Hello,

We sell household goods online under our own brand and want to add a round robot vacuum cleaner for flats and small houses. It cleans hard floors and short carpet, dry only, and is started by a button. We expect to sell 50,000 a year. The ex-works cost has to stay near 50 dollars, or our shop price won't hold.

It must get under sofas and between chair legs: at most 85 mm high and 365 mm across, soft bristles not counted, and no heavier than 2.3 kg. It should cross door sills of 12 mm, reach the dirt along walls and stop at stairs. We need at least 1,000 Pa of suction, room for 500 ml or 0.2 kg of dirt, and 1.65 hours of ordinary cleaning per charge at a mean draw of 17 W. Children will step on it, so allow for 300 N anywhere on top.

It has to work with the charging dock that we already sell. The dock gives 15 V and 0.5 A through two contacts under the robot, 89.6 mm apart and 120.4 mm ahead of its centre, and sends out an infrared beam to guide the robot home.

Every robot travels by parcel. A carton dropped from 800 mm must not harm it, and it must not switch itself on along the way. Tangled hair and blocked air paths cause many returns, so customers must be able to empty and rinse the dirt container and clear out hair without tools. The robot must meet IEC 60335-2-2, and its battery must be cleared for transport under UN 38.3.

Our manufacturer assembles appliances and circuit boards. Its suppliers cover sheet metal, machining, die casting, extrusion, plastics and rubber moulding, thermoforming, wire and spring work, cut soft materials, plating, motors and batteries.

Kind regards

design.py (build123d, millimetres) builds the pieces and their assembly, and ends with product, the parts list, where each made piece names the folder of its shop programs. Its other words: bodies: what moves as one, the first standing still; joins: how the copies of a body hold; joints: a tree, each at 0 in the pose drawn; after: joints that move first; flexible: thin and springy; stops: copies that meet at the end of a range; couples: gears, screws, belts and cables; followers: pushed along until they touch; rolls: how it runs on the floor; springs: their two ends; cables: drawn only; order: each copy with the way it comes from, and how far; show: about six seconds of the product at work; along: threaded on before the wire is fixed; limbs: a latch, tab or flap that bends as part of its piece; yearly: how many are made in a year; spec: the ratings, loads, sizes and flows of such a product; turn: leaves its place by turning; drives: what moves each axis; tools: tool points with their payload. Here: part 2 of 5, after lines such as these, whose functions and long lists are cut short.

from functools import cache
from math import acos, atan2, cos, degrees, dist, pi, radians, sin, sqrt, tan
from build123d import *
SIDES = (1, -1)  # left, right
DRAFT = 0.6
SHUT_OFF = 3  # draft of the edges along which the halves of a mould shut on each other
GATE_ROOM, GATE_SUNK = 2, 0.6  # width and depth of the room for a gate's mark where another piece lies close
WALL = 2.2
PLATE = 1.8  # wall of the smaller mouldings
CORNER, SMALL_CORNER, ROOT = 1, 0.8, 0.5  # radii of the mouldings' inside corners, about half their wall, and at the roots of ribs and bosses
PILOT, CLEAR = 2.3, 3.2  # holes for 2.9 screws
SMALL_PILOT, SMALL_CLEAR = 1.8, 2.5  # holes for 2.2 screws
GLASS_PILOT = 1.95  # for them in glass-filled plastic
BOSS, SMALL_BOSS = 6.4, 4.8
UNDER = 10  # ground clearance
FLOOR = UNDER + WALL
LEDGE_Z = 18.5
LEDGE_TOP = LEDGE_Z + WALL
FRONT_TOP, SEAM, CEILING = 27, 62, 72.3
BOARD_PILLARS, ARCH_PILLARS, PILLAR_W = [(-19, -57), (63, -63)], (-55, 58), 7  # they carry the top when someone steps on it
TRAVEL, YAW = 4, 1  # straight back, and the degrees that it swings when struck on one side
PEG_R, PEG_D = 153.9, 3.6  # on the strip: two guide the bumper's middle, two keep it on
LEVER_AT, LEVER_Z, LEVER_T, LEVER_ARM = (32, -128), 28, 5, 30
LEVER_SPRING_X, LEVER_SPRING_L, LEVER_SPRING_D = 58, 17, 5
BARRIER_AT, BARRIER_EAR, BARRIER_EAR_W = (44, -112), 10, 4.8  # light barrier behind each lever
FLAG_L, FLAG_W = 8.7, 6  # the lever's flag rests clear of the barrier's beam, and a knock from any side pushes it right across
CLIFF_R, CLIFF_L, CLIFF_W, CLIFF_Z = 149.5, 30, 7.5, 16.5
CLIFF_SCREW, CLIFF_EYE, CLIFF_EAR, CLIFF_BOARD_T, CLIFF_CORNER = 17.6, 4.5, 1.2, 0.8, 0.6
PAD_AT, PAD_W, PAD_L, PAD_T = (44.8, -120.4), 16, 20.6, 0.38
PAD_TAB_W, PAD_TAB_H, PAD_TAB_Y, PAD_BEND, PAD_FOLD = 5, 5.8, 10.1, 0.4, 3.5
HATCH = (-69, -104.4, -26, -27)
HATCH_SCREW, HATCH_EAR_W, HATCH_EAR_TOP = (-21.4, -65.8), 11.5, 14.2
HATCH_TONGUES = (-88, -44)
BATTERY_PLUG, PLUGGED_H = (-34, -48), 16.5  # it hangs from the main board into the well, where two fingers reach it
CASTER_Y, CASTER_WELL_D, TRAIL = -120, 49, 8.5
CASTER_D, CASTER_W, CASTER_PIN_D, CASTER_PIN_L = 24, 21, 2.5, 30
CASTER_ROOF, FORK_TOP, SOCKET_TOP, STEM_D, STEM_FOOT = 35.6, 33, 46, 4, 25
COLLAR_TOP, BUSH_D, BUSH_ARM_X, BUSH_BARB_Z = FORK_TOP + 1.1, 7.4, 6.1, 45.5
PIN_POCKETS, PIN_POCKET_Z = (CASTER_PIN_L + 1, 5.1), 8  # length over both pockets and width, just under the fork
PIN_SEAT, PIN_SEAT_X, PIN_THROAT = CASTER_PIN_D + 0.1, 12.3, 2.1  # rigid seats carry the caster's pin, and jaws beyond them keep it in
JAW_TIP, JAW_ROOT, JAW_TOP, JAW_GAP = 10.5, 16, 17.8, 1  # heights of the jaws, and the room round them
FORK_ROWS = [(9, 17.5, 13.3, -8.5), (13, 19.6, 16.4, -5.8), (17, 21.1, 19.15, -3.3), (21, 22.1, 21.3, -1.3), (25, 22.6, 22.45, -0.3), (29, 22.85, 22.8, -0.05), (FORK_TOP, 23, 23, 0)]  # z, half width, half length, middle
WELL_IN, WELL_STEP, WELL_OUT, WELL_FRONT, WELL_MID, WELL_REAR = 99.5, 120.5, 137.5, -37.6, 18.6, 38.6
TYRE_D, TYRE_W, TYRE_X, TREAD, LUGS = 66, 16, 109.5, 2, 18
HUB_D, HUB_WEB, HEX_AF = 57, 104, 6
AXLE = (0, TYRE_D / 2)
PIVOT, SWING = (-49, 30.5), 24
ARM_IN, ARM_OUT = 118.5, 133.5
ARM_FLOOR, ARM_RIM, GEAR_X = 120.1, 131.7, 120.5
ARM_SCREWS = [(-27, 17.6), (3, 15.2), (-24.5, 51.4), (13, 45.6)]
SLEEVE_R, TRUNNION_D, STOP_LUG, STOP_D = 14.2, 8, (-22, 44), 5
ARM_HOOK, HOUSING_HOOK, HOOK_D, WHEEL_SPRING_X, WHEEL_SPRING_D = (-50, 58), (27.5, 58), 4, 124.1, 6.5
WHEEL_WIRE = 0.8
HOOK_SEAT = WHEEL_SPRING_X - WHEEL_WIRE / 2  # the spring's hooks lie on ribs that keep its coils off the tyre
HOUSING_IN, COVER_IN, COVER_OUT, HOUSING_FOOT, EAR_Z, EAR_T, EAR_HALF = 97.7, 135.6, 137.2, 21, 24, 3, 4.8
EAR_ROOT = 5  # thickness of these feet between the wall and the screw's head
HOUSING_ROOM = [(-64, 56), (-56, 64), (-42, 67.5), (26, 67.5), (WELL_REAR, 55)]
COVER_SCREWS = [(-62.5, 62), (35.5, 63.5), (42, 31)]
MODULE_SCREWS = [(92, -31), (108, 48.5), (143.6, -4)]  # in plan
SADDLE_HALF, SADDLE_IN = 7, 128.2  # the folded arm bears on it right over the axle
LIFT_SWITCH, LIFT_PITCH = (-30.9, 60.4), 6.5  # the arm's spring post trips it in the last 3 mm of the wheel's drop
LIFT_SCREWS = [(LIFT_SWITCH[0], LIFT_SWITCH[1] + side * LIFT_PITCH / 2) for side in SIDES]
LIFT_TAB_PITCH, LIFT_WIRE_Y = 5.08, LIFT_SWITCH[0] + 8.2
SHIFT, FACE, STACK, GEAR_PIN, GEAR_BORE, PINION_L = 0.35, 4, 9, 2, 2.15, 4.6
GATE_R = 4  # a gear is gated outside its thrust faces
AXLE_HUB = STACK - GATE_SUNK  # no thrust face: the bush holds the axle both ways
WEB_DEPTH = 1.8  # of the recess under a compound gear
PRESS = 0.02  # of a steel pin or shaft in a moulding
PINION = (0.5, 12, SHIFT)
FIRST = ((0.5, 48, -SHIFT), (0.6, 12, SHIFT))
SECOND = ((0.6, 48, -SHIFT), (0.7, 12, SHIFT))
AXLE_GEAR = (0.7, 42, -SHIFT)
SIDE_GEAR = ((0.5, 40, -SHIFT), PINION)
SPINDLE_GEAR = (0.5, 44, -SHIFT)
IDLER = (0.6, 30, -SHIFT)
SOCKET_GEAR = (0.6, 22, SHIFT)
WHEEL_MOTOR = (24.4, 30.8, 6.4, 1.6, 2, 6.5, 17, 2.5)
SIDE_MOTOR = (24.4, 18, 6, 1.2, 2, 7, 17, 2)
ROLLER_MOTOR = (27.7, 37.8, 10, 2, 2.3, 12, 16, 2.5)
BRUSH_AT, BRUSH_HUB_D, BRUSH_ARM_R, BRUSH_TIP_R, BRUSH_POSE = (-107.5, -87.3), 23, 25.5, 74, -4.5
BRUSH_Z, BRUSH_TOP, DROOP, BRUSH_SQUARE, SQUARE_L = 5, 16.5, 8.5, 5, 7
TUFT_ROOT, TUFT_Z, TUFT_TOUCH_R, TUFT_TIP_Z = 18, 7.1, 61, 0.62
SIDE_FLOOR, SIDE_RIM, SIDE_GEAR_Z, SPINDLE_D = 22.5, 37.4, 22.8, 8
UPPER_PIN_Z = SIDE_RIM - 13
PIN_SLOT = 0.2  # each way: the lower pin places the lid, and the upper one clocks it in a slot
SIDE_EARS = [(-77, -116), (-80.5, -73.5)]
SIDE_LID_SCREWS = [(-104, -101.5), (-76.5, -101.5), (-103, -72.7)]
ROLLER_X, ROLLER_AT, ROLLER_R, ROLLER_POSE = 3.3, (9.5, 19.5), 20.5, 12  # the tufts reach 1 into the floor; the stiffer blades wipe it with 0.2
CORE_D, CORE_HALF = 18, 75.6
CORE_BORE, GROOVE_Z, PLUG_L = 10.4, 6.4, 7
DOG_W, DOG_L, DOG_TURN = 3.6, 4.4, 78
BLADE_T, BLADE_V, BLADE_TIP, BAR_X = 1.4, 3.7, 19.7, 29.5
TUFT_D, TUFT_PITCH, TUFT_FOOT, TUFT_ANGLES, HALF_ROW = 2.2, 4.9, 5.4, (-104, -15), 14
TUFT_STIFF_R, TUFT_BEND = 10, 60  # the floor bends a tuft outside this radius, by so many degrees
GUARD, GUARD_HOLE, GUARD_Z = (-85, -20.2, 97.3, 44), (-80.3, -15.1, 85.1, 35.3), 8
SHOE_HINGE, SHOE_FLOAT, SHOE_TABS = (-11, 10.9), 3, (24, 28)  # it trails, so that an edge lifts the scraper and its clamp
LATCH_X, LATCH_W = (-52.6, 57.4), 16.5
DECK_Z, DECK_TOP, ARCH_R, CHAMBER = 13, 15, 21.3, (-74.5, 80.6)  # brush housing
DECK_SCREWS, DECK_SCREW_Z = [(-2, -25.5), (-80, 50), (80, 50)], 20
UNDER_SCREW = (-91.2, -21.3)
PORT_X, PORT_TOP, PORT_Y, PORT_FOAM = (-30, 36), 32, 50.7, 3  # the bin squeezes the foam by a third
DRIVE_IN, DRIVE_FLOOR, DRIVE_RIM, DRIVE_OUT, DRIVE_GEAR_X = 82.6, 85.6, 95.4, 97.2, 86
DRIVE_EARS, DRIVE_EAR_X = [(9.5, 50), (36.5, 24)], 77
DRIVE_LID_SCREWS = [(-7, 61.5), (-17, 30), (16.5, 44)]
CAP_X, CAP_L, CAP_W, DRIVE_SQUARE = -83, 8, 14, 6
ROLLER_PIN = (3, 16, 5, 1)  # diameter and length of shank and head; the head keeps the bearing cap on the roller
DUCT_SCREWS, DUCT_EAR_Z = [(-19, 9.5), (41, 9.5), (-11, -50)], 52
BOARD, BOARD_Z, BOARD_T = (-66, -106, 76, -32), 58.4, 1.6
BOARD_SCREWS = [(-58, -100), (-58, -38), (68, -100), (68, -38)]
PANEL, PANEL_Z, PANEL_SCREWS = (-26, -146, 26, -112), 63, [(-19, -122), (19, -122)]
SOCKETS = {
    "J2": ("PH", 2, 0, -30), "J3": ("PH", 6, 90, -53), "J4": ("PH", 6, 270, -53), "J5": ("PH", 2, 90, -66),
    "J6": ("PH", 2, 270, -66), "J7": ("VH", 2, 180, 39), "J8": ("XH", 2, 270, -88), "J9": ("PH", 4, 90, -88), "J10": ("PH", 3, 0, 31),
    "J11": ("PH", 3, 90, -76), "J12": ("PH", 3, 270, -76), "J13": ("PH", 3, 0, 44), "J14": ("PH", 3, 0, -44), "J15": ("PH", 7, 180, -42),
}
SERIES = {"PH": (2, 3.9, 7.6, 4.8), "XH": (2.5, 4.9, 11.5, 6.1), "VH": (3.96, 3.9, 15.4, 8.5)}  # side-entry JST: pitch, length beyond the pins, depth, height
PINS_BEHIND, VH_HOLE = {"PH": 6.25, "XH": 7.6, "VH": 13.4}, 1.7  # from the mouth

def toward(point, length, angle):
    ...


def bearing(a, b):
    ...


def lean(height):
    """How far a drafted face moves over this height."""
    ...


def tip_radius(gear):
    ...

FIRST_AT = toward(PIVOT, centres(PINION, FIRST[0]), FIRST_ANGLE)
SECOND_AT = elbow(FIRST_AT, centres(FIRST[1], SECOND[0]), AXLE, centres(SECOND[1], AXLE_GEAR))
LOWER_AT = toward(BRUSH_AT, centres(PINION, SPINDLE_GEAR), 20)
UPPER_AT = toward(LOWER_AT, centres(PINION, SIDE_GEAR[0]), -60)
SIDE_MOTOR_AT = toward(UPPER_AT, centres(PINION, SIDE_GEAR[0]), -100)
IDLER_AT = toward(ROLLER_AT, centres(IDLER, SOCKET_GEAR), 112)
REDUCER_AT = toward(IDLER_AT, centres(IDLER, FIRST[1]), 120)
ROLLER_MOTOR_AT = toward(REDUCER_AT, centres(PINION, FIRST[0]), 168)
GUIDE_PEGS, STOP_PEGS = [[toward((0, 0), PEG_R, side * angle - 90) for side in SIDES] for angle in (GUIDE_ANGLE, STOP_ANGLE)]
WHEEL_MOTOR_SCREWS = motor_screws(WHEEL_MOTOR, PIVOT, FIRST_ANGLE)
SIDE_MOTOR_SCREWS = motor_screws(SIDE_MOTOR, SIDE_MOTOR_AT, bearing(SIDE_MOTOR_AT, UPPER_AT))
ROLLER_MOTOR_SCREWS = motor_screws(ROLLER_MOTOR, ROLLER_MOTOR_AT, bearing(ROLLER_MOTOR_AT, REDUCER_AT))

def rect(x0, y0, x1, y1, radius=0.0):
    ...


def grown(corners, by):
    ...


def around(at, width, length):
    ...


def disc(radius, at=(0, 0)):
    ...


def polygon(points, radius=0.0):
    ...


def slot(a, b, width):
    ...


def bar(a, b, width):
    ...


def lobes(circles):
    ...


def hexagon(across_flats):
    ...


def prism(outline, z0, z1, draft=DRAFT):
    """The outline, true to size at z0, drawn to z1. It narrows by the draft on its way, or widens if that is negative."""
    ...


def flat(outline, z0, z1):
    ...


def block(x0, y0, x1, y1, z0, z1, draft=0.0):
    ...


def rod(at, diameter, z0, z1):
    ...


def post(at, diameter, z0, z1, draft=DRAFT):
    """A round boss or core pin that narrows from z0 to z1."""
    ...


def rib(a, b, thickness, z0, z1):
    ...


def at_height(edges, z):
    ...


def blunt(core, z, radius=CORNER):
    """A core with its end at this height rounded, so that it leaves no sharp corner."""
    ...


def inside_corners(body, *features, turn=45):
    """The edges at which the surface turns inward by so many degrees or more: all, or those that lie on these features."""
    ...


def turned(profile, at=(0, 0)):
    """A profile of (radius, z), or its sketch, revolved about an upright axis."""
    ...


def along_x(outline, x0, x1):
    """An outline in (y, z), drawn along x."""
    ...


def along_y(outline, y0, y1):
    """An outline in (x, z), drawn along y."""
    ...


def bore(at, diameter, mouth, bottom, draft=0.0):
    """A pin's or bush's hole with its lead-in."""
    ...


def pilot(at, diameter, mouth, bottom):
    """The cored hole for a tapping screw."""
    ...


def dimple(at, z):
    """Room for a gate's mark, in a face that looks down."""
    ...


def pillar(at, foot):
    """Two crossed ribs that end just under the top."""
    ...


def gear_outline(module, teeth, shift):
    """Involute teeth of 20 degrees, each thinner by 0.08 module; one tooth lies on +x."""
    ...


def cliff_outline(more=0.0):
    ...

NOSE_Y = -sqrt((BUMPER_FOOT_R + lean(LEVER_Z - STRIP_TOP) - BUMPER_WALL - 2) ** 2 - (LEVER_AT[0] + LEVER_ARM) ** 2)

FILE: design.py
def make_bumper_lever():  # the same piece, turned over, serves both sides
    flag = BARRIER_AT[0] - LEVER_AT[0]
    with BuildPart() as lever:
        with BuildSketch():
            Circle(4)
            add(bar((0, 0), (LEVER_ARM + 1.5, 0), 3))
            add(bar((LEVER_ARM, 0), (LEVER_ARM, NOSE_Y - LEVER_AT[1]), 3))
            add(polygon([(LEVER_ARM - 5, -1), (LEVER_ARM - 1, -1), (LEVER_ARM - 1, -5)]))
            add(disc(2, (LEVER_ARM, NOSE_Y - LEVER_AT[1])))
            Circle(2.45, mode=Mode.SUBTRACT)
        extrude(amount=LEVER_T / 2, both=True)
        add(block(flag - FLAG_W / 2, 0, flag + FLAG_W / 2, FLAG_L, -0.75, 0.75))
        add(along_y(disc(1.8, (LEVER_SPRING_X - LEVER_AT[0], 0)), 0, 4.5))
    return lever.part


# Cliff sensors, charging pads, battery hatch


def make_cliff_window():
    with BuildPart() as window:
        add(prism(cliff_outline(0.1), FRONT_TOP, CLIFF_Z))
        with BuildSketch(Plane.XY.offset(FRONT_TOP)):
            add(cliff_outline(0.1))
            SlotCenterToCenter(2 * CLIFF_SCREW, 5.4)
        extrude(amount=CLIFF_EAR)
        room = prism(cliff_outline(-1.1), FRONT_TOP + CLIFF_EAR, CLIFF_Z + 1.4)
        add(room, mode=Mode.SUBTRACT)
        fillet(inside_corners(window.part, room), CLIFF_CORNER)
        add(block(-0.6, -5, 0.6, 5, CLIFF_Z - 1, CLIFF_Z + 0.3), mode=Mode.SUBTRACT)
        add([rod((side * CLIFF_SCREW, 0), SMALL_CLEAR, FRONT_TOP, 30) for side in SIDES], mode=Mode.SUBTRACT)
    return window.part


def make_cliff_holder():  # a black wall between emitter and receiver
    top = FRONT_TOP + CLIFF_EAR
    with BuildPart() as holder:
        add(prism(cliff_outline(-1.2), top, CLIFF_Z + 1.4))
        fillet(holder.faces().sort_by(Axis.Y)[-1].edges().filter_by(lambda edge: edge.center().Z < top - 1) + at_height(holder.edges(), CLIFF_Z + 1.4), CLIFF_CORNER)
        add([prism(rect(side * 1, -3, side * 11, 1.3), top, CLIFF_Z, -DRAFT) for side in SIDES], mode=Mode.SUBTRACT)
    return holder.part


def bare_board(outline, holes, thickness=BOARD_T):
    with BuildPart() as board:
        with BuildSketch():
            add(outline)
            with Locations(*holes):
                Circle(SMALL_CLEAR / 2, mode=Mode.SUBTRACT)
        extrude(amount=thickness)
    return board.part


CLIFF_BOARD = (-20.6, -3.7, 20.6, 3.7)
HOLDER_GATE = (-12.4, 0)  # a hole in the board takes its mark


def make_cliff_board():
    return bare_board(rect(*CLIFF_BOARD, 2) - disc(GATE_ROOM / 2, HOLDER_GATE), [(side * CLIFF_SCREW, 0) for side in SIDES], CLIFF_BOARD_T)


PILLAR_HOLE = PILLAR_W + 0.5


def make_main_board():
    pitch = SERIES["VH"][0]
    pins = [toward(BATTERY_PLUG, k * pitch, 90) for k in (-1, 0, 1)] + [(SOCKETS["J7"][3] + side * pitch / 2, BOARD[3] - PINS_BEHIND["VH"]) for side in SIDES]
    return bare_board(rect(*BOARD, 2) - [disc(PILLAR_HOLE / 2, at) for at in BOARD_PILLARS] - [disc(VH_HOLE / 2, at) for at in pins], BOARD_SCREWS)


def make_button_board():
    return bare_board(rect(*PANEL, 2), PANEL_SCREWS)


def make_charging_pad(folded=True):
    end, fold_z = PAD_TAB_Y, FLOOR - UNDER + PAD_T
    with BuildPart() as pad:
        with BuildSketch():
            RectangleRounded(PAD_W, PAD_L, 2.5)
            for side in SIDES:  # reliefs beside the tabs
                add(rect(-PAD_TAB_W / 2 - 0.6, side * (end - PAD_T - PAD_BEND), PAD_TAB_W / 2 + 0.6, side * PAD_L), mode=Mode.SUBTRACT)
        extrude(amount=PAD_T)
        with BuildSketch(Plane.YZ):  # both solder tabs, folded over the floor after fitting
            top = fold_z if folded else 20
            add(rect(-end, 0, end, top + PAD_T, PAD_BEND + PAD_T))
            add(rect(PAD_T - end, PAD_T, end - PAD_T, top, PAD_BEND), mode=Mode.SUBTRACT)
            add(rect(PAD_FOLD - end, fold_z - 1, end - PAD_FOLD, 30) if folded else rect(-20, PAD_TAB_H, 20, 30), mode=Mode.SUBTRACT)
        extrude(amount=PAD_TAB_W / 2, both=True)
    return pad.part


def hatch_tongue_flanks(y):
    return block(HATCH[0] - 3, y - 4, HATCH[0] + 3, y + 4, UNDER, HATCH_EAR_TOP, SHUT_OFF)


def make_battery_hatch():
    ear = slot((HATCH[2] - 1, HATCH_SCREW[1]), (HATCH_SCREW[0] + 0.6, HATCH_SCREW[1]), HATCH_EAR_W)
    with BuildPart() as hatch:
        with BuildSketch(Plane.XY.offset(UNDER)):
            add(rect(*HATCH, 2))
            add(ear)
        extrude(amount=PLATE)
        add(rod(HATCH_SCREW, 9, UNDER + 1, HATCH_EAR_TOP))
        for y in HATCH_TONGUES:
            add(along_y(polygon([(HATCH[0], UNDER + 1), (HATCH[0] + 2, UNDER + 1), (HATCH[0] + 2, 14), (HATCH[0] - 2.4, 14), (HATCH[0] - 2.4, FLOOR + 0.7), (HATCH[0] - 1, FLOOR + 0.1), (HATCH[0], FLOOR + 0.1)]), y - 5, y + 5) & hatch_tongue_flanks(y))
        add([rod(HATCH_SCREW, 6.2, UNDER - 1, UNDER + 2.6), rod(HATCH_SCREW, CLEAR, UNDER, HATCH_EAR_TOP)], mode=Mode.SUBTRACT)
    return hatch.part


def die_cut(outline, thickness):
    with BuildPart() as piece:
        extrude(outline, amount=thickness, dir=(0, 0, 1))
    return piece.part


BATTERY_PAD = (14, 50, 4)


def make_battery_pad():
    return die_cut(rect(*around((0, 0), *BATTERY_PAD[:2]), 2), BATTERY_PAD[2])


# Caster, about its swivel axis


def bowl(more=0.0, rows=FORK_ROWS):
    with BuildPart() as body:
        for z, width, length, middle in rows:
            with BuildSketch(Plane.XY.offset(z)):
                with Locations((0, middle)):
                    Ellipse(width + more, length + more - 0.01)
        loft()
    return body.part


def roller_arch(radius, half):
    return along_x(disc(radius, (-TRAIL, CASTER_D / 2)) + polygon([(-TRAIL - radius, CASTER_D / 2), (-TRAIL - radius - 0.2, 5), (radius - TRAIL + 0.2, 5), (radius - TRAIL, CASTER_D / 2)]), -20, 20) & block(-half, -30, half, 30, 5, 40, DRAFT)

def pin_jaw_flanks():
    return block(*around((0, -TRAIL), *PIN_POCKETS), PIN_POCKET_Z, JAW_TOP, SHUT_OFF)


def pin_jaw_room():
    """Cored from above, round the jaws. It leaves the fork's floor standing, and a stop at each end of the pin."""
    floor = JAW_TIP - 0.3
    outline = rect(*grown(around((0, -TRAIL), *PIN_POCKETS), JAW_GAP - 0.1), JAW_GAP)
    return prism(outline, floor, 23, -DRAFT) - rib((-20, -TRAIL), (20, -TRAIL), 1.3, floor, CASTER_D / 2 + 0.7)


def pin_slot(flank, *rounds):
    """An outline in (y, z) about the caster's pin, from one flank and from rounds (radius, z)."""
    return polygon([(side * y - TRAIL, z) for side in SIDES for y, z in flank[::side]]) + [disc(radius, (-TRAIL, z)) for radius, z in rounds]


def pin_pockets():
    """At each end the pin clicks in between two springy jaws, and it pulls out with the roller."""
    axis, radius, throat, slit, mouth = CASTER_D / 2, PIN_SEAT / 2, PIN_THROAT / 2, JAW_GAP / 2, 3.4
    middle = axis + CASTER_PIN_D / 2 - radius  # the pin bears on the seat's crown
    seat = pin_slot([(radius, middle), (radius, axis - 1), (mouth, PIN_POCKET_Z)], (radius, middle))
    jaw = [(slit, JAW_ROOT - slit), (slit + 0.1, axis), (throat, axis), (throat, axis - 1), (throat + 0.4, JAW_TIP), (mouth, JAW_TIP), (mouth, PIN_POCKET_Z)]
    keyhole = pin_slot(jaw, (CASTER_PIN_D / 2 - 0.03, axis), (slit, JAW_ROOT - slit))
    with BuildPart() as pockets:
        add(along_x(seat, -PIN_SEAT_X - slit, PIN_SEAT_X + slit))
        for side in SIDES:
            add([block(side * PIN_SEAT_X, -20, side * (PIN_SEAT_X + JAW_GAP), 0, JAW_ROOT + 0.2, PIN_POCKET_Z, -DRAFT), along_x(keyhole, side * (PIN_SEAT_X + slit), side * 20)])
        add(pin_jaw_flanks(), mode=Mode.INTERSECT)
    return pockets.part


def make_caster_fork():
    half, axis = CASTER_W / 2 + 0.6, CASTER_D / 2
    with BuildPart() as fork:
        add(bowl())
        ribs = bowl(0, [(z, width + proud, length + proud, middle) for (z, width, length, middle), proud in zip(FORK_ROWS, (1.1, 1.2, 1.2, 0.9, -0.2))])
        add([ribs & block(x - 0.8, 3, x + 0.8, 30, 26, 9.5, DRAFT) for x in (-9, 0, 9)])
        room = bowl(-2, [*FORK_ROWS[1:], (FORK_TOP + 4, 23.1, 23.1, 0)]) & block(-30, -11, 30, 30, 14.8, 40, -DRAFT)
        room += bowl(-2.01, [*FORK_ROWS[1:], (FORK_TOP + 4, 23.1, 23.1, 0)]) & block(-30, -30, 30, -10, 22.5, 40)
        add(room + pin_jaw_room() - pin_jaw_flanks() - roller_arch(axis + 2.4, half + 1.6) - post((0, 0), 8.8, 14, FORK_TOP, 1.5), mode=Mode.SUBTRACT)
        add([roller_arch(axis + 0.7, half), block(-half, -30, half, -TRAIL, 5, 20.5, DRAFT)], mode=Mode.SUBTRACT)
        add([pin_pockets(), bore((0, 0), STEM_D - 0.05, FORK_TOP, STEM_FOOT - 0.4)], mode=Mode.SUBTRACT)
    return fork.part


def make_caster_roller():
    radius, half, eye = CASTER_D / 2, CASTER_W / 2, CASTER_PIN_D / 2 + 0.08
    with BuildPart() as roller:
        with BuildSketch(Plane.XZ) as section:
            with BuildLine():
                ThreePointArc((radius - 2.6, -half), (radius, 0), (radius - 2.6, half))
                Polyline((radius - 2.6, half), (8.2, half), (8, 1), (3.2, 1), (3, half + 0.2), (eye + 0.12, half + 0.2), (eye, 0), (eye + 0.12, -half - 0.2),
                         (3, -half - 0.2), (3.2, -1), (8, -1), (8.2, -half), (radius - 2.6, -half))
            make_face()
            fillet([corner for corner in section.vertices() if abs(abs(corner.Y) - 1) < 0.01], 0.8)
        revolve(axis=Axis.Z)
    return roller.part


STEM_GROOVE = (SOCKET_TOP + 0.1, SOCKET_TOP + 0.8, 3.2)  # takes an E-clip DIN 6799 3.2
STEM_TOP, COLLAR_D = SOCKET_TOP + 2.5, 6.4


def make_caster_stem():  # its foot is knurled
    radius, (low, high, neck) = STEM_D / 2, STEM_GROOVE
    with BuildPart() as stem:
        with BuildSketch(Plane.XZ):
            Polygon((0, STEM_FOOT), (radius - 0.3, STEM_FOOT), (radius, STEM_FOOT + 0.3), (radius, FORK_TOP), (COLLAR_D / 2, FORK_TOP), (COLLAR_D / 2, COLLAR_TOP), (radius, COLLAR_TOP),
                    (radius, low), (neck / 2, low), (neck / 2, high), (radius, high), (radius, STEM_TOP - 0.3), (radius - 0.3, STEM_TOP), (0, STEM_TOP), align=None)
        revolve(axis=Axis.Z)
    return stem.part


def bush_arm_flanks():
    return block(-BUSH_ARM_X - 2, -2.1, BUSH_ARM_X + 2, 2.1, COLLAR_TOP, BUSH_BARB_Z + 3, SHUT_OFF)


def make_caster_bush():  # its two arms click into the chassis, and a firm pull frees the whole caster
    x, z = BUSH_ARM_X, BUSH_BARB_Z
    arm = [(x - 1.2, CASTER_ROOF), (x, CASTER_ROOF), (x - 0.1, z - 0.1), (x + 0.7, z + 0.3), (x + 0.7, z + 0.7), (x - 0.3, z + 2.4), (x - 1.05, z + 2.4)]
    with BuildPart() as bush:
        add([flat(disc(5.4) + rect(-x, -2.1, x, 2.1), COLLAR_TOP, CASTER_ROOF), post((0, 0), BUSH_D, CASTER_ROOF, SOCKET_TOP)])
        add([along_y(polygon([(side * u, v) for u, v in arm]), -3, 3) & bush_arm_flanks() for side in SIDES])
        add(bore((0, 0), STEM_D + 0.4, COLLAR_TOP, SOCKET_TOP, DRAFT), mode=Mode.SUBTRACT)
    return bush.part


# Gears


def pinion(shaft):
    with BuildPart() as gear:
        extrude(gear_outline(*PINION), amount=PINION_L, dir=(0, 0, 1))
        add(bore((0, 0), shaft - PRESS, 0, PINION_L), mode=Mode.SUBTRACT)  # pressed on the motor's shaft
    return gear.part


def web(gear, hub, z0, z1):
    """The recess between a wheel's hub and its rim."""
    return flat(disc(tip_radius(gear) - 2.25 * gear[0] - 1.6) - disc(hub / 2), z0, z1)


def compound_gear(wheel, small):
    with BuildPart() as gear:
        extrude(gear_outline(*wheel), amount=FACE, dir=(0, 0, 1))
        extrude(gear_outline(*small), amount=STACK, dir=(0, 0, 1))
        add([web(wheel, 5.4, 0, WEB_DEPTH), bore((0, 0), GEAR_BORE, 0, STACK)], mode=Mode.SUBTRACT)
    return gear.part


def make_motor_pinion():
    return pinion(WHEEL_MOTOR[4])


def make_roller_pinion():
    return pinion(ROLLER_MOTOR[4])


def make_first_gear():
    return compound_gear(*FIRST)


def make_second_gear():
    return compound_gear(*SECOND)


def make_side_gear():
    return compound_gear(*SIDE_GEAR)


AXLE_FOOT, AXLE_HEAD = HUB_WEB + 2 - GEAR_X, 3.4  # ends of the steel axle, from the gear's inner face


def make_wheel_axle():  # the axle gear is moulded round its head; its collar takes the wheel's pull on the bush, so that none reaches the gear
    with BuildPart() as axle:
        add([flat(hexagon(HEX_AF), AXLE_FOOT, AXLE_HEAD), rod((0, 0), 7.8, 112.1 - GEAR_X, 0), rod((0, 0), 10, 0, 1)])
        add(rod((0, 0), 3, AXLE_FOOT, AXLE_FOOT + 8.5), mode=Mode.SUBTRACT)
    return axle.part


def make_axle_gear():
    with BuildPart() as gear:
        extrude(gear_outline(*AXLE_GEAR), amount=FACE + 0.3, dir=(0, 0, 1))
        add(post((0, 0), 6, FACE, AXLE_HUB))
        add([web(AXLE_GEAR, 10, 2.3, 5), bore((0, 0), GEAR_BORE, AXLE_HUB, 2.5), make_wheel_axle()], mode=Mode.SUBTRACT)
    return gear.part


def brush_square(size, top, length):
    """The square that drives the side brush, with the bead that keeps it on."""
    bead = [prism(rect(*around((0, 0), size + 0.3, size + 0.3), 0.75), top - 5.3, top - 5.3 + way * 0.8, 20) for way in SIDES]
    return [prism(rect(*around((0, 0), size, size), 0.6), top, top - length), *bead]


def make_spindle_gear():
    shoulder = BRUSH_TOP - SIDE_GEAR_Z
    with BuildPart() as gear:
        extrude(gear_outline(*SPINDLE_GEAR), amount=FACE + 0.4, dir=(0, 0, 1))
        add([rod((0, 0), SPINDLE_D - 0.2, shoulder, 0), *brush_square(BRUSH_SQUARE, shoulder, SQUARE_L), post((0, 0), 5.6, FACE, STACK + 0.2)])
        add([web(SPINDLE_GEAR, 5.8, 2.3, 5), post((0, 0), 2.6, shoulder - SQUARE_L, -1), bore((0, 0), GEAR_BORE, STACK + 0.2, 1)], mode=Mode.SUBTRACT)
    return gear.part


def make_idler_gear():
    with BuildPart() as gear:
        extrude(gear_outline(*IDLER), amount=FACE + 0.5, dir=(0, 0, 1))
        add([web(IDLER, 5.4, 2.3, 5), dimple((GATE_R, 0), 0), bore((0, 0), GEAR_BORE, 0, 5)], mode=Mode.SUBTRACT)
    return gear.part


def make_socket_gear():
    mouth = CHAMBER[1] + 0.2 - DRIVE_GEAR_X
    with BuildPart() as gear:
        extrude(gear_outline(*SOCKET_GEAR), amount=FACE + 0.5, dir=(0, 0, 1))
        add([post((0, 0), 11.05, 0, mouth, 1), post((0, 0), 5.2, FACE, STACK), prism(slot((2, 0), (GATE_R, 0), 1.6), FACE, STACK - GATE_SUNK)])
        add([prism(rect(*around((0, 0), DRIVE_SQUARE + 0.6, DRIVE_SQUARE + 0.6), 0.6), mouth, 1.2), bore((0, 0), GEAR_BORE, STACK, 0)], mode=Mode.SUBTRACT)
    return gear.part


# Wheel module, left; x and y of these pieces are the robot's y and z

ARM_LOBES = [(PIVOT, 11.7), (FIRST_AT, tip_radius(FIRST[0]) + 0.7), (SECOND_AT, tip_radius(SECOND[0]) + 0.7), (AXLE, tip_radius(AXLE_GEAR) + 0.7)]


def arm_outline(wall, screws=True):
    return lobes([(at, radius + wall) for at, radius in ARM_LOBES] + [(at, 2.6) for at in ARM_SCREWS if screws])


@cache
def make_left_gear_arm():
    face = ARM_IN - 0.2  # where the motor seats
    with BuildPart() as arm:
        add(prism(arm_outline(1.6), ARM_IN, ARM_RIM, 0.9))
        # sleeve round the motor, which is also the arm's inner pivot; lug for the spring
        add([rod(PIVOT, 2 * SLEEVE_R, face, ARM_FLOOR), post(PIVOT, 2 * SLEEVE_R, face, HOUSING_IN - 2), post(AXLE, 15.4, ARM_IN + 1, 112.5)])
        fillet(inside_corners(arm.part).sort_by_distance((*AXLE, ARM_IN))[0], SMALL_CORNER)
        fillet(at_height(inside_corners(arm.part), ARM_FLOOR), 0.6)
        add([rib(toward(PIVOT, 13, angle), toward(PIVOT, 15.6, angle), 1.8, ARM_FLOOR, WELL_IN + 0.2) for angle in (80, 130)])
        add([flat(slot(ARM_HOOK, toward(PIVOT, 12, 80), 8), ARM_IN, ARM_FLOOR + 0.6), post(ARM_HOOK, HOOK_D, ARM_FLOOR, COVER_IN - 0.5)])
        fillet(inside_corners(arm.part).sort_by_distance((*ARM_HOOK, ARM_FLOOR))[0], SMALL_CORNER)
        add(block(*around(ARM_HOOK, 1.4, WHEEL_SPRING_D + 0.5), ARM_FLOOR, HOOK_SEAT, DRAFT))
        add([blunt(post(at, 2 * radius, ARM_FLOOR, ARM_RIM + 1, -0.9), ARM_FLOOR, SMALL_CORNER) for at, radius in ARM_LOBES], mode=Mode.SUBTRACT)
        add(blunt(post(PIVOT, WHEEL_MOTOR[0] + 0.2, face, 90, -DRAFT), face, SMALL_CORNER), mode=Mode.SUBTRACT)
        add([rod(FIRST_AT, 5.2, ARM_IN + 1, GEAR_X - 0.1), rod(SECOND_AT, 5.2, ARM_IN + 1, GEAR_X - 0.3)])
        add([
            rod(PIVOT, WHEEL_MOTOR[2] + 0.1, face, GEAR_X),
            *[rod(at, 2.8, face, GEAR_X) for at in WHEEL_MOTOR_SCREWS],
            bore(AXLE, 11.92, 112.5, GEAR_X),
            *[rod(at, GEAR_PIN - PRESS, ARM_IN, GEAR_X) for at in (FIRST_AT, SECOND_AT)],
            *[pilot(at, GLASS_PILOT, ARM_RIM, ARM_FLOOR) for at in ARM_SCREWS],
        ], mode=Mode.SUBTRACT)
    return arm.part


@cache
def make_left_arm_lid():
    with BuildPart() as lid:
        add(flat(arm_outline(1.4), ARM_RIM, ARM_OUT))
        add(flat(arm_outline(0, False) - arm_outline(-1, False), ARM_RIM - 1.2, ARM_RIM))  # lapped joint
        add([rod(at, 5, GEAR_X + STACK + 0.2, ARM_RIM) for at in (FIRST_AT, SECOND_AT, AXLE)])
        add([rod(PIVOT, 11, ARM_OUT, COVER_IN - 0.2), rod(PIVOT, TRUNNION_D, ARM_OUT, COVER_OUT), post(STOP_LUG, STOP_D, ARM_OUT, COVER_OUT)])
        add([
            post(PIVOT, 5, ARM_RIM, COVER_OUT - 1.4),
            post(STOP_LUG, 2.2, ARM_RIM, COVER_OUT - 1.4),
            *[bore(at, GEAR_PIN + (0.05 if at != AXLE else -PRESS), GEAR_X + STACK + 0.2, ARM_OUT - 0.8) for at in (FIRST_AT, SECOND_AT, AXLE)],
            *[rod(at, SMALL_CLEAR, ARM_RIM, ARM_OUT) for at in ARM_SCREWS],
        ], mode=Mode.SUBTRACT)
    return lid.part


def housing_outline(wall, foot):
    front, rear = HOUSING_ROOM[0][0], HOUSING_ROOM[-1][0]
    with BuildSketch() as outline:
        add(polygon([(front, -20), *HOUSING_ROOM, (rear, -20)], 6))
        if wall:
            offset(amount=wall)
        add(rect(-100, foot, 100, 100), mode=Mode.INTERSECT)
    return outline.sketch


def fork_ear(y, z, root, screw, tip, half=EAR_HALF, thickness=EAR_T):
    """A foot drawn along the pull from its root, with an open slot for an upright screw."""
    way = 1 if tip > root else -1
    ear = block(y - half, z, y + half, z + thickness, root, tip, DRAFT)
    gap = disc(CLEAR / 2, (y, screw)) + polygon([(y - CLEAR / 2, screw), (y + CLEAR / 2, screw), (y + CLEAR / 2 + 0.2, tip + way), (y - CLEAR / 2 - 0.2, tip + way)])
    return ear - along_y(gap, z - 1, z + 4)


def ear_root(y, root, screw):
    """Thickens a wheel module's foot from its root to just before the screw's head."""
    end = screw - 3.2 if screw > root else screw + 3.2
    return block(y - EAR_HALF + 0.3, EAR_Z + 1, y + EAR_HALF - 0.3, EAR_Z + EAR_ROOT, root, end, DRAFT)


@cache
def make_left_wheel_housing():
    (inner_x, inner_y), (rear_x, rear_y), _ = MODULE_SCREWS
    front, rear = HOUSING_ROOM[0][0] - WALL, WELL_REAR + WALL
    with BuildPart() as housing:
        add(prism(housing_outline(WALL, HOUSING_FOOT) + lobes([(at, 2.7) for at in COVER_SCREWS]), HOUSING_IN, COVER_IN))
        add(prism(housing_outline(0, 5), WELL_IN, COVER_IN + 1, -DRAFT) - [post(at, 5.3, HOUSING_IN, COVER_IN + 2) for at in COVER_SCREWS], mode=Mode.SUBTRACT)
        fillet(at_height(inside_corners(housing.part), WELL_IN), SMALL_CORNER)
        add(flat(polygon([(front, HOUSING_FOOT + 2), (front, 16), (-60, 16), (-54, FLOOR), (rear, FLOOR), (rear, HOUSING_FOOT + 2)]), HOUSING_IN, WELL_IN))
        add(rod(PIVOT, 2 * SLEEVE_R + 4, HOUSING_IN - 2, HOUSING_IN))
        add([rib(HOUSING_HOOK, (HOUSING_HOOK[0], 66.5), 3, WELL_IN, HOOK_SEAT), post(HOUSING_HOOK, HOOK_D + 0.6, WELL_IN, COVER_IN - 0.3)])  # the cover keeps the spring on
        add([fork_ear(inner_y, EAR_Z, HOUSING_IN + 0.5, inner_x, inner_x - 3.5), fork_ear(rear_y, EAR_Z, HOUSING_IN, rear_x, rear_x + 3.5)])
        add(block(WELL_REAR + 1, EAR_Z, rear_y - 2.6, EAR_Z + EAR_T, HOUSING_IN, rear_x + 3.5, DRAFT))
        add([ear_root(inner_y, HOUSING_IN + 0.5, inner_x), block(WELL_REAR + 1, EAR_Z + 1, rear_y - 3.2, EAR_Z + EAR_ROOT, HOUSING_IN, rear_x + 3.5, DRAFT)])
        add([bore(PIVOT, 2 * SLEEVE_R + 0.1, WELL_IN + 0.1, HOUSING_IN - 3), *[pilot(at, SMALL_PILOT, COVER_IN, COVER_IN - 16) for at in COVER_SCREWS]], mode=Mode.SUBTRACT)
    return housing.part


@cache
def make_left_housing_cover():
    radius, start = dist(PIVOT, STOP_LUG), bearing(PIVOT, STOP_LUG)
    spare = degrees(0.3 / radius)  # the slot is wider than the lug; it stops the dropped arm, and the saddle the folded one
    seat = disc(ARM_LOBES[-1][1] + 1.4, AXLE)
    roof = HOUSING_ROOM[2][1] + lean(COVER_IN - WELL_IN) - 0.08
    ear_x, ear_y = MODULE_SCREWS[2]
    with BuildPart() as cover:
        with BuildSketch(Plane.XY.offset(COVER_IN)):
            add(housing_outline(WALL - 0.4, HOUSING_FOOT))
            with Locations(*COVER_SCREWS):
                Circle(2.6)
                Circle(SMALL_CLEAR / 2, mode=Mode.SUBTRACT)
            with Locations(PIVOT):
                Circle(TRUNNION_D / 2 + 0.15, mode=Mode.SUBTRACT)
            with BuildLine(mode=Mode.PRIVATE) as track:
                CenterArc(PIVOT, radius, start + spare, -SWING)
            SlotArc(track.edges()[0], STOP_D + 0.6, mode=Mode.SUBTRACT)
            with Locations((LIFT_WIRE_Y, LIFT_SWITCH[1] + LIFT_TAB_PITCH / 2)):
                SlotOverall(8.6, 3.2, rotation=90, mode=Mode.SUBTRACT)  # for the lift switch's wires
        extrude(amount=COVER_OUT - COVER_IN)
        add(prism(rect(-SADDLE_HALF, AXLE[1], SADDLE_HALF, roof) - seat, COVER_IN, SADDLE_IN))
        fillet(inside_corners(cover.part).sort_by(Axis.Y)[:-1], SMALL_CORNER)  # all but the side that lies against the housing's roof
        pockets = [prism(rect(side * 0.7, 51.8, side * (SADDLE_HALF - 1.5), roof - 1.5, CORNER), COVER_IN, SADDLE_IN, -DRAFT) for side in SIDES]
        add([blunt(pocket, COVER_IN, SMALL_CORNER) for pocket in pockets], mode=Mode.SUBTRACT)
        add([fork_ear(ear_y, EAR_Z, COVER_OUT - 0.5, ear_x, ear_x + 3.5), ear_root(ear_y, COVER_OUT - 0.5, ear_x)])
        add([post(at, SMALL_BOSS, COVER_OUT, COVER_IN + 4.8) for at in LIFT_SCREWS])
        add([pilot(at, 1.65, COVER_IN, COVER_IN + 4.8) for at in LIFT_SCREWS], mode=Mode.SUBTRACT)
    return cover.part


def make_wheel_spring():
    radius = (WHEEL_SPRING_D - WHEEL_WIRE) / 2
    hooks = (radius, WHEEL_SPRING_L - radius)
    with BuildPart() as spring:
        add(Pos(0, 0, 2 * radius) * tube(WHEEL_SPRING_D, WHEEL_SPRING_D - 2 * WHEEL_WIRE, WHEEL_SPRING_L - 4 * radius))
        with Locations(*[Pos(0, 0, z) * Rot(90, 0, 0) for z in hooks]):
            Torus(radius, WHEEL_WIRE / 2)
        add(rod((radius, 0), 0.9 * WHEEL_WIRE, *hooks))
        add(rod((0, 0), 2 * WHEEL_SPRING_D, 0, WHEEL_SPRING_L), mode=Mode.INTERSECT)
    return spring.part


def mirrored(left):
    with BuildPart() as right:
        add(left.mirror(Plane.XY))
    return right.part


def make_right_gear_arm():
    return mirrored(make_left_gear_arm())


def make_right_arm_lid():
    return mirrored(make_left_arm_lid())


def make_right_wheel_housing():
    return mirrored(make_left_wheel_housing())


def make_right_housing_cover():
    return mirrored(make_left_housing_cover())


def tyre_keys(more=0.0):
    return [rib(toward((0, 0), HUB_D / 2 - 1.2, 60 * k), toward((0, 0), HUB_D / 2 + 1 + more, 60 * k), 2 + 2 * more, -TYRE_W / 2, TYRE_W / 2) for k in range(6)]


def make_wheel_hub():
    half, back = TYRE_W / 2, HUB_WEB - TYRE_X
    with BuildPart() as hub:
        with BuildSketch(Plane.XZ) as section:
            Polygon((CLEAR / 2, back), (HUB_D / 2 - 2.2, back), (HUB_D / 2 - 2, -half), (HUB_D / 2, -half), (HUB_D / 2 - lean(TYRE_W), half), (HUB_D / 2 - 1.8, half),
                    (HUB_D / 2 - 2, back + 2), (5.4, back + 2), (5.3, 112.1 - TYRE_X), (CLEAR / 2, 112.1 - TYRE_X), align=None)
            fillet([corner for corner in section.vertices() if corner.X > CLEAR and back - 0.1 < corner.Y < back + 2.1], CORNER)
        revolve(axis=Axis.Z)
        add([rib(toward((0, 0), 5, 60 * k), toward((0, 0), HUB_D / 2 - 1, 60 * k), 1.3, back + 1, 1.5) for k in range(6)])
        fillet(inside_corners(hub.part).filter_by(lambda edge: edge.center().Z < 1.4), ROOT)  # the spokes' roots
        add(tyre_keys())
        add(prism(hexagon(HEX_AF + 0.2), 112.1 - TYRE_X, back + 2), mode=Mode.SUBTRACT)
    return hub.part


def make_tyre():
    root, half, pitch = TYRE_D / 2 - TREAD, TYRE_W / 2, 360 / LUGS
    lug = disc(TYRE_D / 2) & polygon([(root - 1, -3.4), (root + 3, -2.6), (root + 3, 2.6), (root - 1, 3.4)])
    with BuildPart() as tyre:
        add([post((0, 0), 2 * root, 0, side * half) for side in SIDES])
        with PolarLocations(0, LUGS):
            add(prism(lug, 0, half))
        with PolarLocations(0, LUGS, pitch / 2):
            add(prism(lug, 0, -half))
        add([post((0, 0), HUB_D - 1.3, -half, half), *tyre_keys(0.05)], mode=Mode.SUBTRACT)  # stretched over the hub
    return tyre.part


# Side brush, about its spindle


def tuft_place(k):
    return Rot(0, 0, 120 * k) * Pos(TUFT_ROOT, 0, TUFT_Z) * Rot(0, DROOP, 0)


@cache
def make_side_tuft():
    held, touch = BRUSH_ARM_R - TUFT_ROOT + 0.5, (TUFT_TOUCH_R - TUFT_ROOT) / cos(radians(DROOP))
    tip = (tuft_place(0).inverse() * Pos(BRUSH_TIP_R, 0, TUFT_TIP_Z)).position
    with BuildPart() as tuft:
        for x, z, width, height in ((0, 0, 3.4, 1.6), (held, 0, 3.4, 1.6), (held + 1, 0, 5, 1.6), (touch, 0, 6.8, 1.3), (tip.X, tip.Z, 7.4, 1.2)):
            with BuildSketch(Plane.YZ.offset(x)):
                with Locations((0, z)):
                    Rectangle(width, height)
        loft(ruled=True)
    return tuft.part


def make_side_brush():
    radius = BRUSH_HUB_D / 2
    with BuildPart() as brush:
        with BuildSketch(Plane.XZ):
            with BuildLine():
                ThreePointArc((0, BRUSH_Z), (6, BRUSH_Z + 0.7), (radius, BRUSH_Z + 3))
                Polyline((radius, BRUSH_Z + 3), (radius - 0.2, BRUSH_TOP), (radius - 2, BRUSH_TOP), (radius - 2.2, 9.6), (5.6, 8.6), (5.4, BRUSH_TOP), (0, BRUSH_TOP), (0, BRUSH_Z))
            make_face()
        revolve(axis=Axis.Z)
        for k in range(3):
            add(tuft_place(k) * block(radius - TUFT_ROOT - 1.5, -2.6, BRUSH_ARM_R - TUFT_ROOT, 2.6, -1.6, 1.6))
        add([tuft_place(k) * make_side_tuft() for k in range(3)], mode=Mode.SUBTRACT)
        add(brush_square(BRUSH_SQUARE - 0.1, BRUSH_TOP, SQUARE_L + 0.5), mode=Mode.SUBTRACT)  # pushed on
    return brush.part


FELT = (16, SPINDLE_D, 2)  # washer against hair


def make_felt_washer():
    return die_cut(disc(FELT[0] / 2) - disc(FELT[1] / 2), FELT[2])


SIDE_LOBES = [(BRUSH_AT, tip_radius(SPINDLE_GEAR) + 0.6), (LOWER_AT, tip_radius(SIDE_GEAR[0]) + 0.6), (UPPER_AT, tip_radius(SIDE_GEAR[0]) + 0.6), (SIDE_MOTOR_AT, 10.9)]
UPPER_Z = SIDE_GEAR_Z + STACK - FACE - 0.2


def side_lobes(wall):
    return [(at, radius + wall) for at, radius in SIDE_LOBES] + [(at, 2.6) for at in (*SIDE_LID_SCREWS, toward(SIDE_LID_SCREWS[0], 3.2, 30))]


def make_side_gear_case():
    with BuildPart() as case:
        add([blunt(post(at, 2 * radius, LEDGE_TOP, SIDE_RIM), LEDGE_TOP) for at, radius in side_lobes(1.6)])
        add([flat(slot(ear, gear, 6.4), LEDGE_TOP, SIDE_FLOOR - 0.1) for ear, gear in zip(SIDE_EARS, (SIDE_MOTOR_AT, LOWER_AT))])
        add([blunt(post(at, 2 * radius, SIDE_FLOOR, SIDE_RIM + 1, -DRAFT), SIDE_FLOOR, SMALL_CORNER) for at, radius in SIDE_LOBES], mode=Mode.SUBTRACT)
        add([rod(BRUSH_AT, 11, LEDGE_Z + 0.1, SIDE_GEAR_Z - 0.1), rod(LOWER_AT, 5, SIDE_FLOOR - 1, SIDE_GEAR_Z - 0.1), post(UPPER_AT, 4.6, SIDE_FLOOR - 1, UPPER_Z - 0.1)])
        add([
            bore(BRUSH_AT, SPINDLE_D, SIDE_GEAR_Z - 0.1, LEDGE_Z),
            flat(slot(STOP_PEGS[1], toward(STOP_PEGS[1], TRAVEL, 90), PEG_D + 2), LEDGE_TOP, LEDGE_TOP + 0.8),  # the bumper's peg passes under it
            rod(LOWER_AT, GEAR_PIN - PRESS, LEDGE_TOP, SIDE_GEAR_Z),
            bore(UPPER_AT, GEAR_PIN - PRESS, UPPER_Z - 0.1, UPPER_PIN_Z),
            *[rod(at, SMALL_CLEAR, LEDGE_TOP, SIDE_FLOOR) for at in SIDE_EARS],
            *[pilot(at, GLASS_PILOT, SIDE_RIM, SIDE_FLOOR) for at in SIDE_LID_SCREWS],
        ], mode=Mode.SUBTRACT)
    return case.part


def make_side_gear_lid():
    top, low = SIDE_RIM + PLATE, SIDE_GEAR_Z + STACK + 0.4
    with BuildPart() as lid:
        add(flat(lobes(side_lobes(1.5)), SIDE_RIM, top))
        add([post(at, 4.6, SIDE_RIM, low) for at in (BRUSH_AT, LOWER_AT)] + [rod(UPPER_AT, 4.6, UPPER_Z + STACK + 0.2, SIDE_RIM)])
        add([
            rod(SIDE_MOTOR_AT, SIDE_MOTOR[2] + 0.1, SIDE_RIM, top),
            *[rod(at, 2.2, SIDE_RIM, top) for at in SIDE_MOTOR_SCREWS],
            *[rod(at, SMALL_CLEAR, SIDE_RIM, top) for at in SIDE_LID_SCREWS],
            bore(BRUSH_AT, GEAR_PIN - PRESS, low, SIDE_RIM),
            bore(LOWER_AT, GEAR_PIN + 0.05, low, SIDE_RIM),
            flat(slot(*[toward(UPPER_AT, way * PIN_SLOT, bearing(UPPER_AT, LOWER_AT)) for way in SIDES], GEAR_PIN + 0.05), UPPER_Z, top),
        ], mode=Mode.SUBTRACT)
    return lid.part


# Main roller, along x about its middle

TUFTS = [(k * TUFT_PITCH, row + TUFT_ANGLES[0] + (TUFT_ANGLES[1] - TUFT_ANGLES[0]) * abs(k) / HALF_ROW) for row in (0, 180) for k in range(-HALF_ROW, HALF_ROW + 1) if abs(k) != 6]
BENT_TUFTS = [(x, angle) for x, angle in TUFTS if ROLLER_R * cos(radians(angle + ROLLER_POSE)) > ROLLER_AT[1]]  # those that stand on the floor
FREE_TUFTS = [tuft for tuft in TUFTS if tuft not in BENT_TUFTS]


def chevron(thickness, half):
    """A blade, seen on its edge."""
    end = BLADE_V * (2 * half / CORE_HALF - 1)
    line = [(-half, end), (0, -BLADE_V), (half, end)]
    return polygon([(x, y - thickness / 2) for x, y in line] + [(x, y + thickness / 2) for x, y in line[::-1]])


def core_bore(side):
    return Rot(0, side * 90, 0) * post((0, 0), CORE_BORE + 2 * lean(20), CORE_HALF + 20, 1)


def dog_slot(side):
    """Takes the dogs of the roller's ends."""
    return Rot(DOG_TURN, 0, 0) * Rot(0, side * 90, 0) * block(-DOG_W / 2 - 0.05, -10, DOG_W / 2 + 0.05, 10, CORE_HALF - DOG_L - 0.2, CORE_HALF + 4, -DRAFT)


def make_roller_core(drilled=True):
    with BuildPart() as core:
        Cylinder(CORE_D / 2, 2 * CORE_HALF, rotation=(0, 90, 0))
        add([core_bore(side) for side in SIDES], mode=Mode.SUBTRACT)
        add([Rot(turn, 0, 0) * flat(chevron(BLADE_T + 0.06, CORE_HALF + 1), -GROOVE_Z, -CORE_D) for turn in (0, 180)], mode=Mode.SUBTRACT)
        add([dog_slot(side) for side in SIDES], mode=Mode.SUBTRACT)
        if drilled:
            hole = turned([(0, 1.66 - TUFT_FOOT), (TUFT_D / 2, 1 - TUFT_FOOT), (TUFT_D / 2, -CORE_D), (0, -CORE_D)])
            add([Pos(x, 0, 0) * Rot(angle, 0, 0) * hole for x, angle in TUFTS], mode=Mode.SUBTRACT)
    return core.part


def make_roller_blade():
    """It lies flat: y is the way out from the roller's axis. Its edge is curved, so that it runs on one radius all along."""
    corner = sqrt(BLADE_TIP**2 - (BLADE_V + BLADE_T / 2) ** 2)
    with BuildPart() as blade:
        with BuildSketch(Plane.XY.offset(-2 * BLADE_V)):
            with BuildLine():
                for side in SIDES:
                    Polyline((0, 0), (side * CORE_HALF, 0), (side * CORE_HALF, corner))
                    ThreePointArc((side * CORE_HALF, corner), (side * CORE_HALF / 2, BLADE_TIP), (0, corner))
            make_face()
        extrude(amount=4 * BLADE_V)
        add(along_y(chevron(BLADE_T, CORE_HALF), GROOVE_Z, ROLLER_R), mode=Mode.INTERSECT)
        add([block(side * BAR_X - 2.4, 11, side * BAR_X + 2.4, 20, -6, 6) for side in SIDES], mode=Mode.SUBTRACT)
    return blade.part


def make_roller_tuft():
    with BuildPart() as tuft:
        add(rod((0, 0), TUFT_D + 0.06, -TUFT_FOOT, -ROLLER_R))
    return tuft.part


def make_bent_roller_tuft():
    radius = (ROLLER_R - TUFT_STIFF_R) / radians(TUFT_BEND)
    with BuildPart() as tuft:
        add(rod((0, 0), TUFT_D + 0.06, -TUFT_FOOT, -TUFT_STIFF_R))
        revolve(tuft.faces().sort_by(Axis.Z)[0], Axis((0, -radius, -TUFT_STIFF_R), (-1, 0, 0)), TUFT_BEND)
    return tuft.part

def roller_end(side):
    """Flange, spigot and dogs; the core's end face lies on z = 0."""
    with BuildPart() as end:
        add([rod((0, 0), CORE_D, 0, 1.1), post((0, 0), CORE_BORE + 0.08, 0, -PLUG_L), Rot(0, 0, side * DOG_TURN) * block(-DOG_W / 2, -8.7, DOG_W / 2, 8.7, 0, -DOG_L, DRAFT)])
        add(post((0, 0), 7, -PLUG_L, -1), mode=Mode.SUBTRACT)
    return end.part


def make_roller_drive_end():
    with BuildPart() as end:
        add(roller_end(1))
        add(prism(rect(*around((0, 0), DRIVE_SQUARE, DRIVE_SQUARE), 0.8), 1, 7.4, 2))
        add(post((0, 0), 2.6, -1.5, 6), mode=Mode.SUBTRACT)
    return end.part


def make_roller_idle_end():
    with BuildPart() as end:
        add(roller_end(-1))
        add([post((0, 0), 7.2, 0, -PLUG_L + 0.01), rod((0, 0), 6, 1, 2.2)])
        add(bore((0, 0), ROLLER_PIN[0] - 0.1, 2.2, -PLUG_L), mode=Mode.SUBTRACT)
    return end.part


def make_bearing_cap():
    with BuildPart() as cap:
        add(prism(rect(*around((0, 0), CAP_W, CAP_W), 2), 0, CAP_L))
        add(prism(rect(*around((0, 0), CAP_W - 3, CAP_W - 3), 1) - disc(4.4), CAP_L, 1.8), mode=Mode.SUBTRACT)
        add([bore((0, 0), 5.94, CAP_L, CAP_L - 6), rod((0, 0), ROLLER_PIN[2] + 0.3, 0, CAP_L)], mode=Mode.SUBTRACT)
    return cap.part


def arch(radius, x0, x1):
    y, z = ROLLER_AT
    section = (disc(radius, ROLLER_AT) & rect(-50, z, 50, 60)) + polygon([(y - radius, z), (y - radius - 0.15, DECK_Z), (y + radius + 0.15, DECK_Z), (y + radius, z)])
    return along_x(section, x0 - 1, x1 + 1) & block(x0, -50, x1, 50, DECK_Z, 60, DRAFT)


def suction_port(end=PORT_Y + 1):
    """The way from the roller's chamber to the bin."""
    return prism(rect(PORT_X[0], DECK_TOP + 0.2, PORT_X[1], PORT_TOP, CORNER), -22, -end, -DRAFT).transform_shape(Plane.XZ.reverse_transform)


def socket_notch():
    """Lets the roller's driving socket through the end wall."""
    y, z = ROLLER_AT
    return along_x(disc(7.2, ROLLER_AT) + polygon([(y - 7.2, z), (y - 7.6, DECK_Z - 1), (y + 7.6, DECK_Z - 1), (y + 7.2, z)]), CHAMBER[1] - 1, DRIVE_IN + 1)


def make_brush_housing():
    y, z = ROLLER_AT
    blank, chamber = rect(-100, -30, GUARD[2], 49.5), arch(ARCH_R, *CHAMBER)
    with BuildPart() as housing:
        add([
            flat(blank, DECK_Z, DECK_TOP),
            arch(ARCH_R + 2, CHAMBER[0] - 2, DRIVE_IN - 0.2),
            block(CAP_X - 2.3, y - CAP_W / 2 - 2.2, CHAMBER[0] - 1, y + CAP_W / 2 + 2.2, DECK_Z, z + CAP_W / 2 + 2.2, DRAFT),
            block(PORT_X[0] - 2.4, y + 8, PORT_X[1] + 2.4, PORT_Y - 1, DECK_Z, PORT_TOP + 2.2, DRAFT),
            block(PORT_X[0] - 5, PORT_Y - 2, PORT_X[1] + 5, PORT_Y, DECK_Z, PORT_TOP + 5, DRAFT),
        ])
        fillet(inside_corners(housing.part).filter_by(lambda edge: edge.length > 4 and -86 + CORNER < edge.center().X < CHAMBER[1]), CORNER)
        with BuildSketch(Plane.XY.offset(DECK_Z)):  # the deck's outline, with windows for the guard's latches and notches for its tongues
            add(blank)
            add(polygon([(-86, -21), (DRIVE_IN - 0.2, -21), (DRIVE_IN - 0.2, 22), (GUARD[2], 22), (GUARD[2], 49.5), (-86, 49.5)]), mode=Mode.SUBTRACT)
            for x in LATCH_X:
                add(rect(x - LATCH_W / 2 - 0.5, 37.8, x + LATCH_W / 2 + 0.5, 44.4))
                add(rect(x - 6, -23, x + 6, -17.5))
        extrude(amount=DECK_TOP - DECK_Z, mode=Mode.SUBTRACT)
        add([
            *[post(at, BOSS + 4, DECK_Z, DECK_SCREW_Z + 2) for at in DECK_SCREWS],
            flat(slot(UNDER_SCREW, (-82, -16), 7), DECK_TOP - 0.4, DECK_TOP + 1.6),
            post(UNDER_SCREW, 6, DECK_TOP, 23),
            *[post(at, SMALL_BOSS + 0.2, z + ARCH_R, DUCT_EAR_Z) for at in DUCT_SCREWS[:2]],
            *[pillar((x, y), z + ARCH_R) for x in ARCH_PILLARS],
            *[post((DRIVE_EAR_X, ear_y), 6, foot, ear_z) for (ear_y, ear_z), foot in zip(DRIVE_EARS, (z + ARCH_R, DECK_Z))],
        ])
        add(chamber, mode=Mode.SUBTRACT)
        fillet(inside_corners(housing.part, chamber), CORNER)
        add([
            block(CAP_X - 0.3, y - CAP_W / 2 - 0.25, CHAMBER[0] + 1, y + CAP_W / 2 + 0.25, DECK_Z, z + CAP_W / 2 + 0.1, DRAFT),
            block(CAP_X - 0.3 - GATE_SUNK, y - CAP_W / 2 + 1.5, CAP_X, y + CAP_W / 2 - 1.5, DECK_Z, z + CAP_W / 2 + 0.1, DRAFT),  # takes the mark of the cap's gate
            socket_notch(),
            suction_port(),
            *[post(at, BOSS + 0.4, DECK_Z, DECK_SCREW_Z) for at in DECK_SCREWS],
            *[rod(at, CLEAR, DECK_Z, DECK_SCREW_Z + 3) for at in DECK_SCREWS],
            pilot(UNDER_SCREW, PILOT, DECK_TOP - 0.4, 24),
            *[pilot(at, SMALL_PILOT, DUCT_EAR_Z, z + ARCH_R + 2) for at in DUCT_SCREWS[:2]],
            *[pilot((DRIVE_EAR_X, ear_y), PILOT, ear_z, ear_z - 8) for ear_y, ear_z in DRIVE_EARS],
        ], mode=Mode.SUBTRACT)
    return housing.part


DRIVE_LOBES = [(ROLLER_AT, tip_radius(SOCKET_GEAR) + 0.4), (IDLER_AT, tip_radius(IDLER) + 0.6), (REDUCER_AT, tip_radius(FIRST[0]) + 0.6), (ROLLER_MOTOR_AT, 11.2)]


def make_roller_gear_case():  # x and y are the robot's y and z
    (top_y, top_z), (rear_y, rear_z) = DRIVE_EARS
    with BuildPart() as case:
        add(prism(polygon([(-19, 27), (6, 22), (rear_y + 4, 22), (rear_y + 4, 28), (top_y + 5, top_z + 4), (-6, 65.5), (-22, 55)], 2.5), DRIVE_IN, DRIVE_FLOOR, 1))
        add([post(at, 2 * radius + 3.2, DRIVE_IN, DRIVE_RIM, 0.8) for at, radius in DRIVE_LOBES])
        fillet(at_height(inside_corners(case.part), DRIVE_FLOOR), SMALL_CORNER)
        add([blunt(post(at, 2 * radius, DRIVE_FLOOR, DRIVE_RIM + 1, -0.8), DRIVE_FLOOR, SMALL_CORNER) for at, radius in DRIVE_LOBES], mode=Mode.SUBTRACT)
        add([rod(ROLLER_AT, 14, CHAMBER[1] + 0.2, DRIVE_IN), *[rod(at, 5, DRIVE_IN + 1, DRIVE_GEAR_X - 0.1) for at in (IDLER_AT, REDUCER_AT)]])
        add([fork_ear(y, z, DRIVE_IN + 0.5, DRIVE_EAR_X, DRIVE_EAR_X - 3.5, 3.6, WALL) for y, z in DRIVE_EARS])
        add([
            bore(ROLLER_AT, 11.3, DRIVE_FLOOR, CHAMBER[1]),
            rod(ROLLER_MOTOR_AT, ROLLER_MOTOR[2] + 0.1, DRIVE_IN, DRIVE_FLOOR),
            *[rod(at, 2.8, DRIVE_IN, DRIVE_FLOOR) for at in ROLLER_MOTOR_SCREWS],
            *[rod(at, SMALL_CLEAR, DRIVE_IN, DRIVE_FLOOR) for at in DRIVE_LID_SCREWS],
            *[rod(at, GEAR_PIN - PRESS, DRIVE_IN, DRIVE_GEAR_X) for at in (IDLER_AT, REDUCER_AT)],
        ], mode=Mode.SUBTRACT)
    return case.part


def make_roller_gear_lid():
    with BuildPart() as lid:
        with BuildSketch(Plane.XY.offset(DRIVE_RIM)):
            add(lobes([(at, radius + 1.4) for at, radius in DRIVE_LOBES]))
            for at, gear in zip(DRIVE_LID_SCREWS, (REDUCER_AT, ROLLER_MOTOR_AT, REDUCER_AT)):
                add(slot(at, gear, 5.2))
        extrude(amount=DRIVE_OUT - DRIVE_RIM)
        add([post(at, 4.6, DRIVE_RIM, DRIVE_FLOOR) for at in DRIVE_LID_SCREWS])
        add([rod(at, 5, DRIVE_GEAR_X + STACK + 0.1, DRIVE_RIM) for at in (ROLLER_AT, REDUCER_AT)])
        add(post(toward(IDLER_AT, 2, bearing(REDUCER_AT, IDLER_AT)), 3.4, DRIVE_RIM, DRIVE_GEAR_X + FACE + 0.7))  # keeps the idler on its pin
        add([pilot(at, SMALL_PILOT, DRIVE_FLOOR, DRIVE_RIM) for at in DRIVE_LID_SCREWS], mode=Mode.SUBTRACT)
        add([rod(at, GEAR_PIN + (0.05 if at != ROLLER_AT else -PRESS), DRIVE_FLOOR, DRIVE_OUT) for at in (ROLLER_AT, REDUCER_AT)], mode=Mode.SUBTRACT)
    return lid.part


GUARD_TOP = GUARD_Z + PLATE
BARB_Z, LATCH_TOP = DECK_TOP + 0.1, 26
HAIRPIN_GAP = [(40, GUARD_Z), (40.2, LATCH_TOP - 1.4), (42.4, LATCH_TOP - 1.4), (42.6, GUARD_Z)]


def shoe_bore(diameter, x0, x1):
    return along_x(disc(diameter / 2, SHOE_HINGE), x0, x1)


def hairpin_flanks(x):
    return block(x - LATCH_W / 2, 30, x + LATCH_W / 2, 50, GUARD_Z, LATCH_TOP + 1, SHUT_OFF)


def tongue_flanks(x):
    return block(x - 5, GUARD[1] - 3, x + 5, GUARD[1] + 3, GUARD_Z, DECK_TOP, SHUT_OFF)
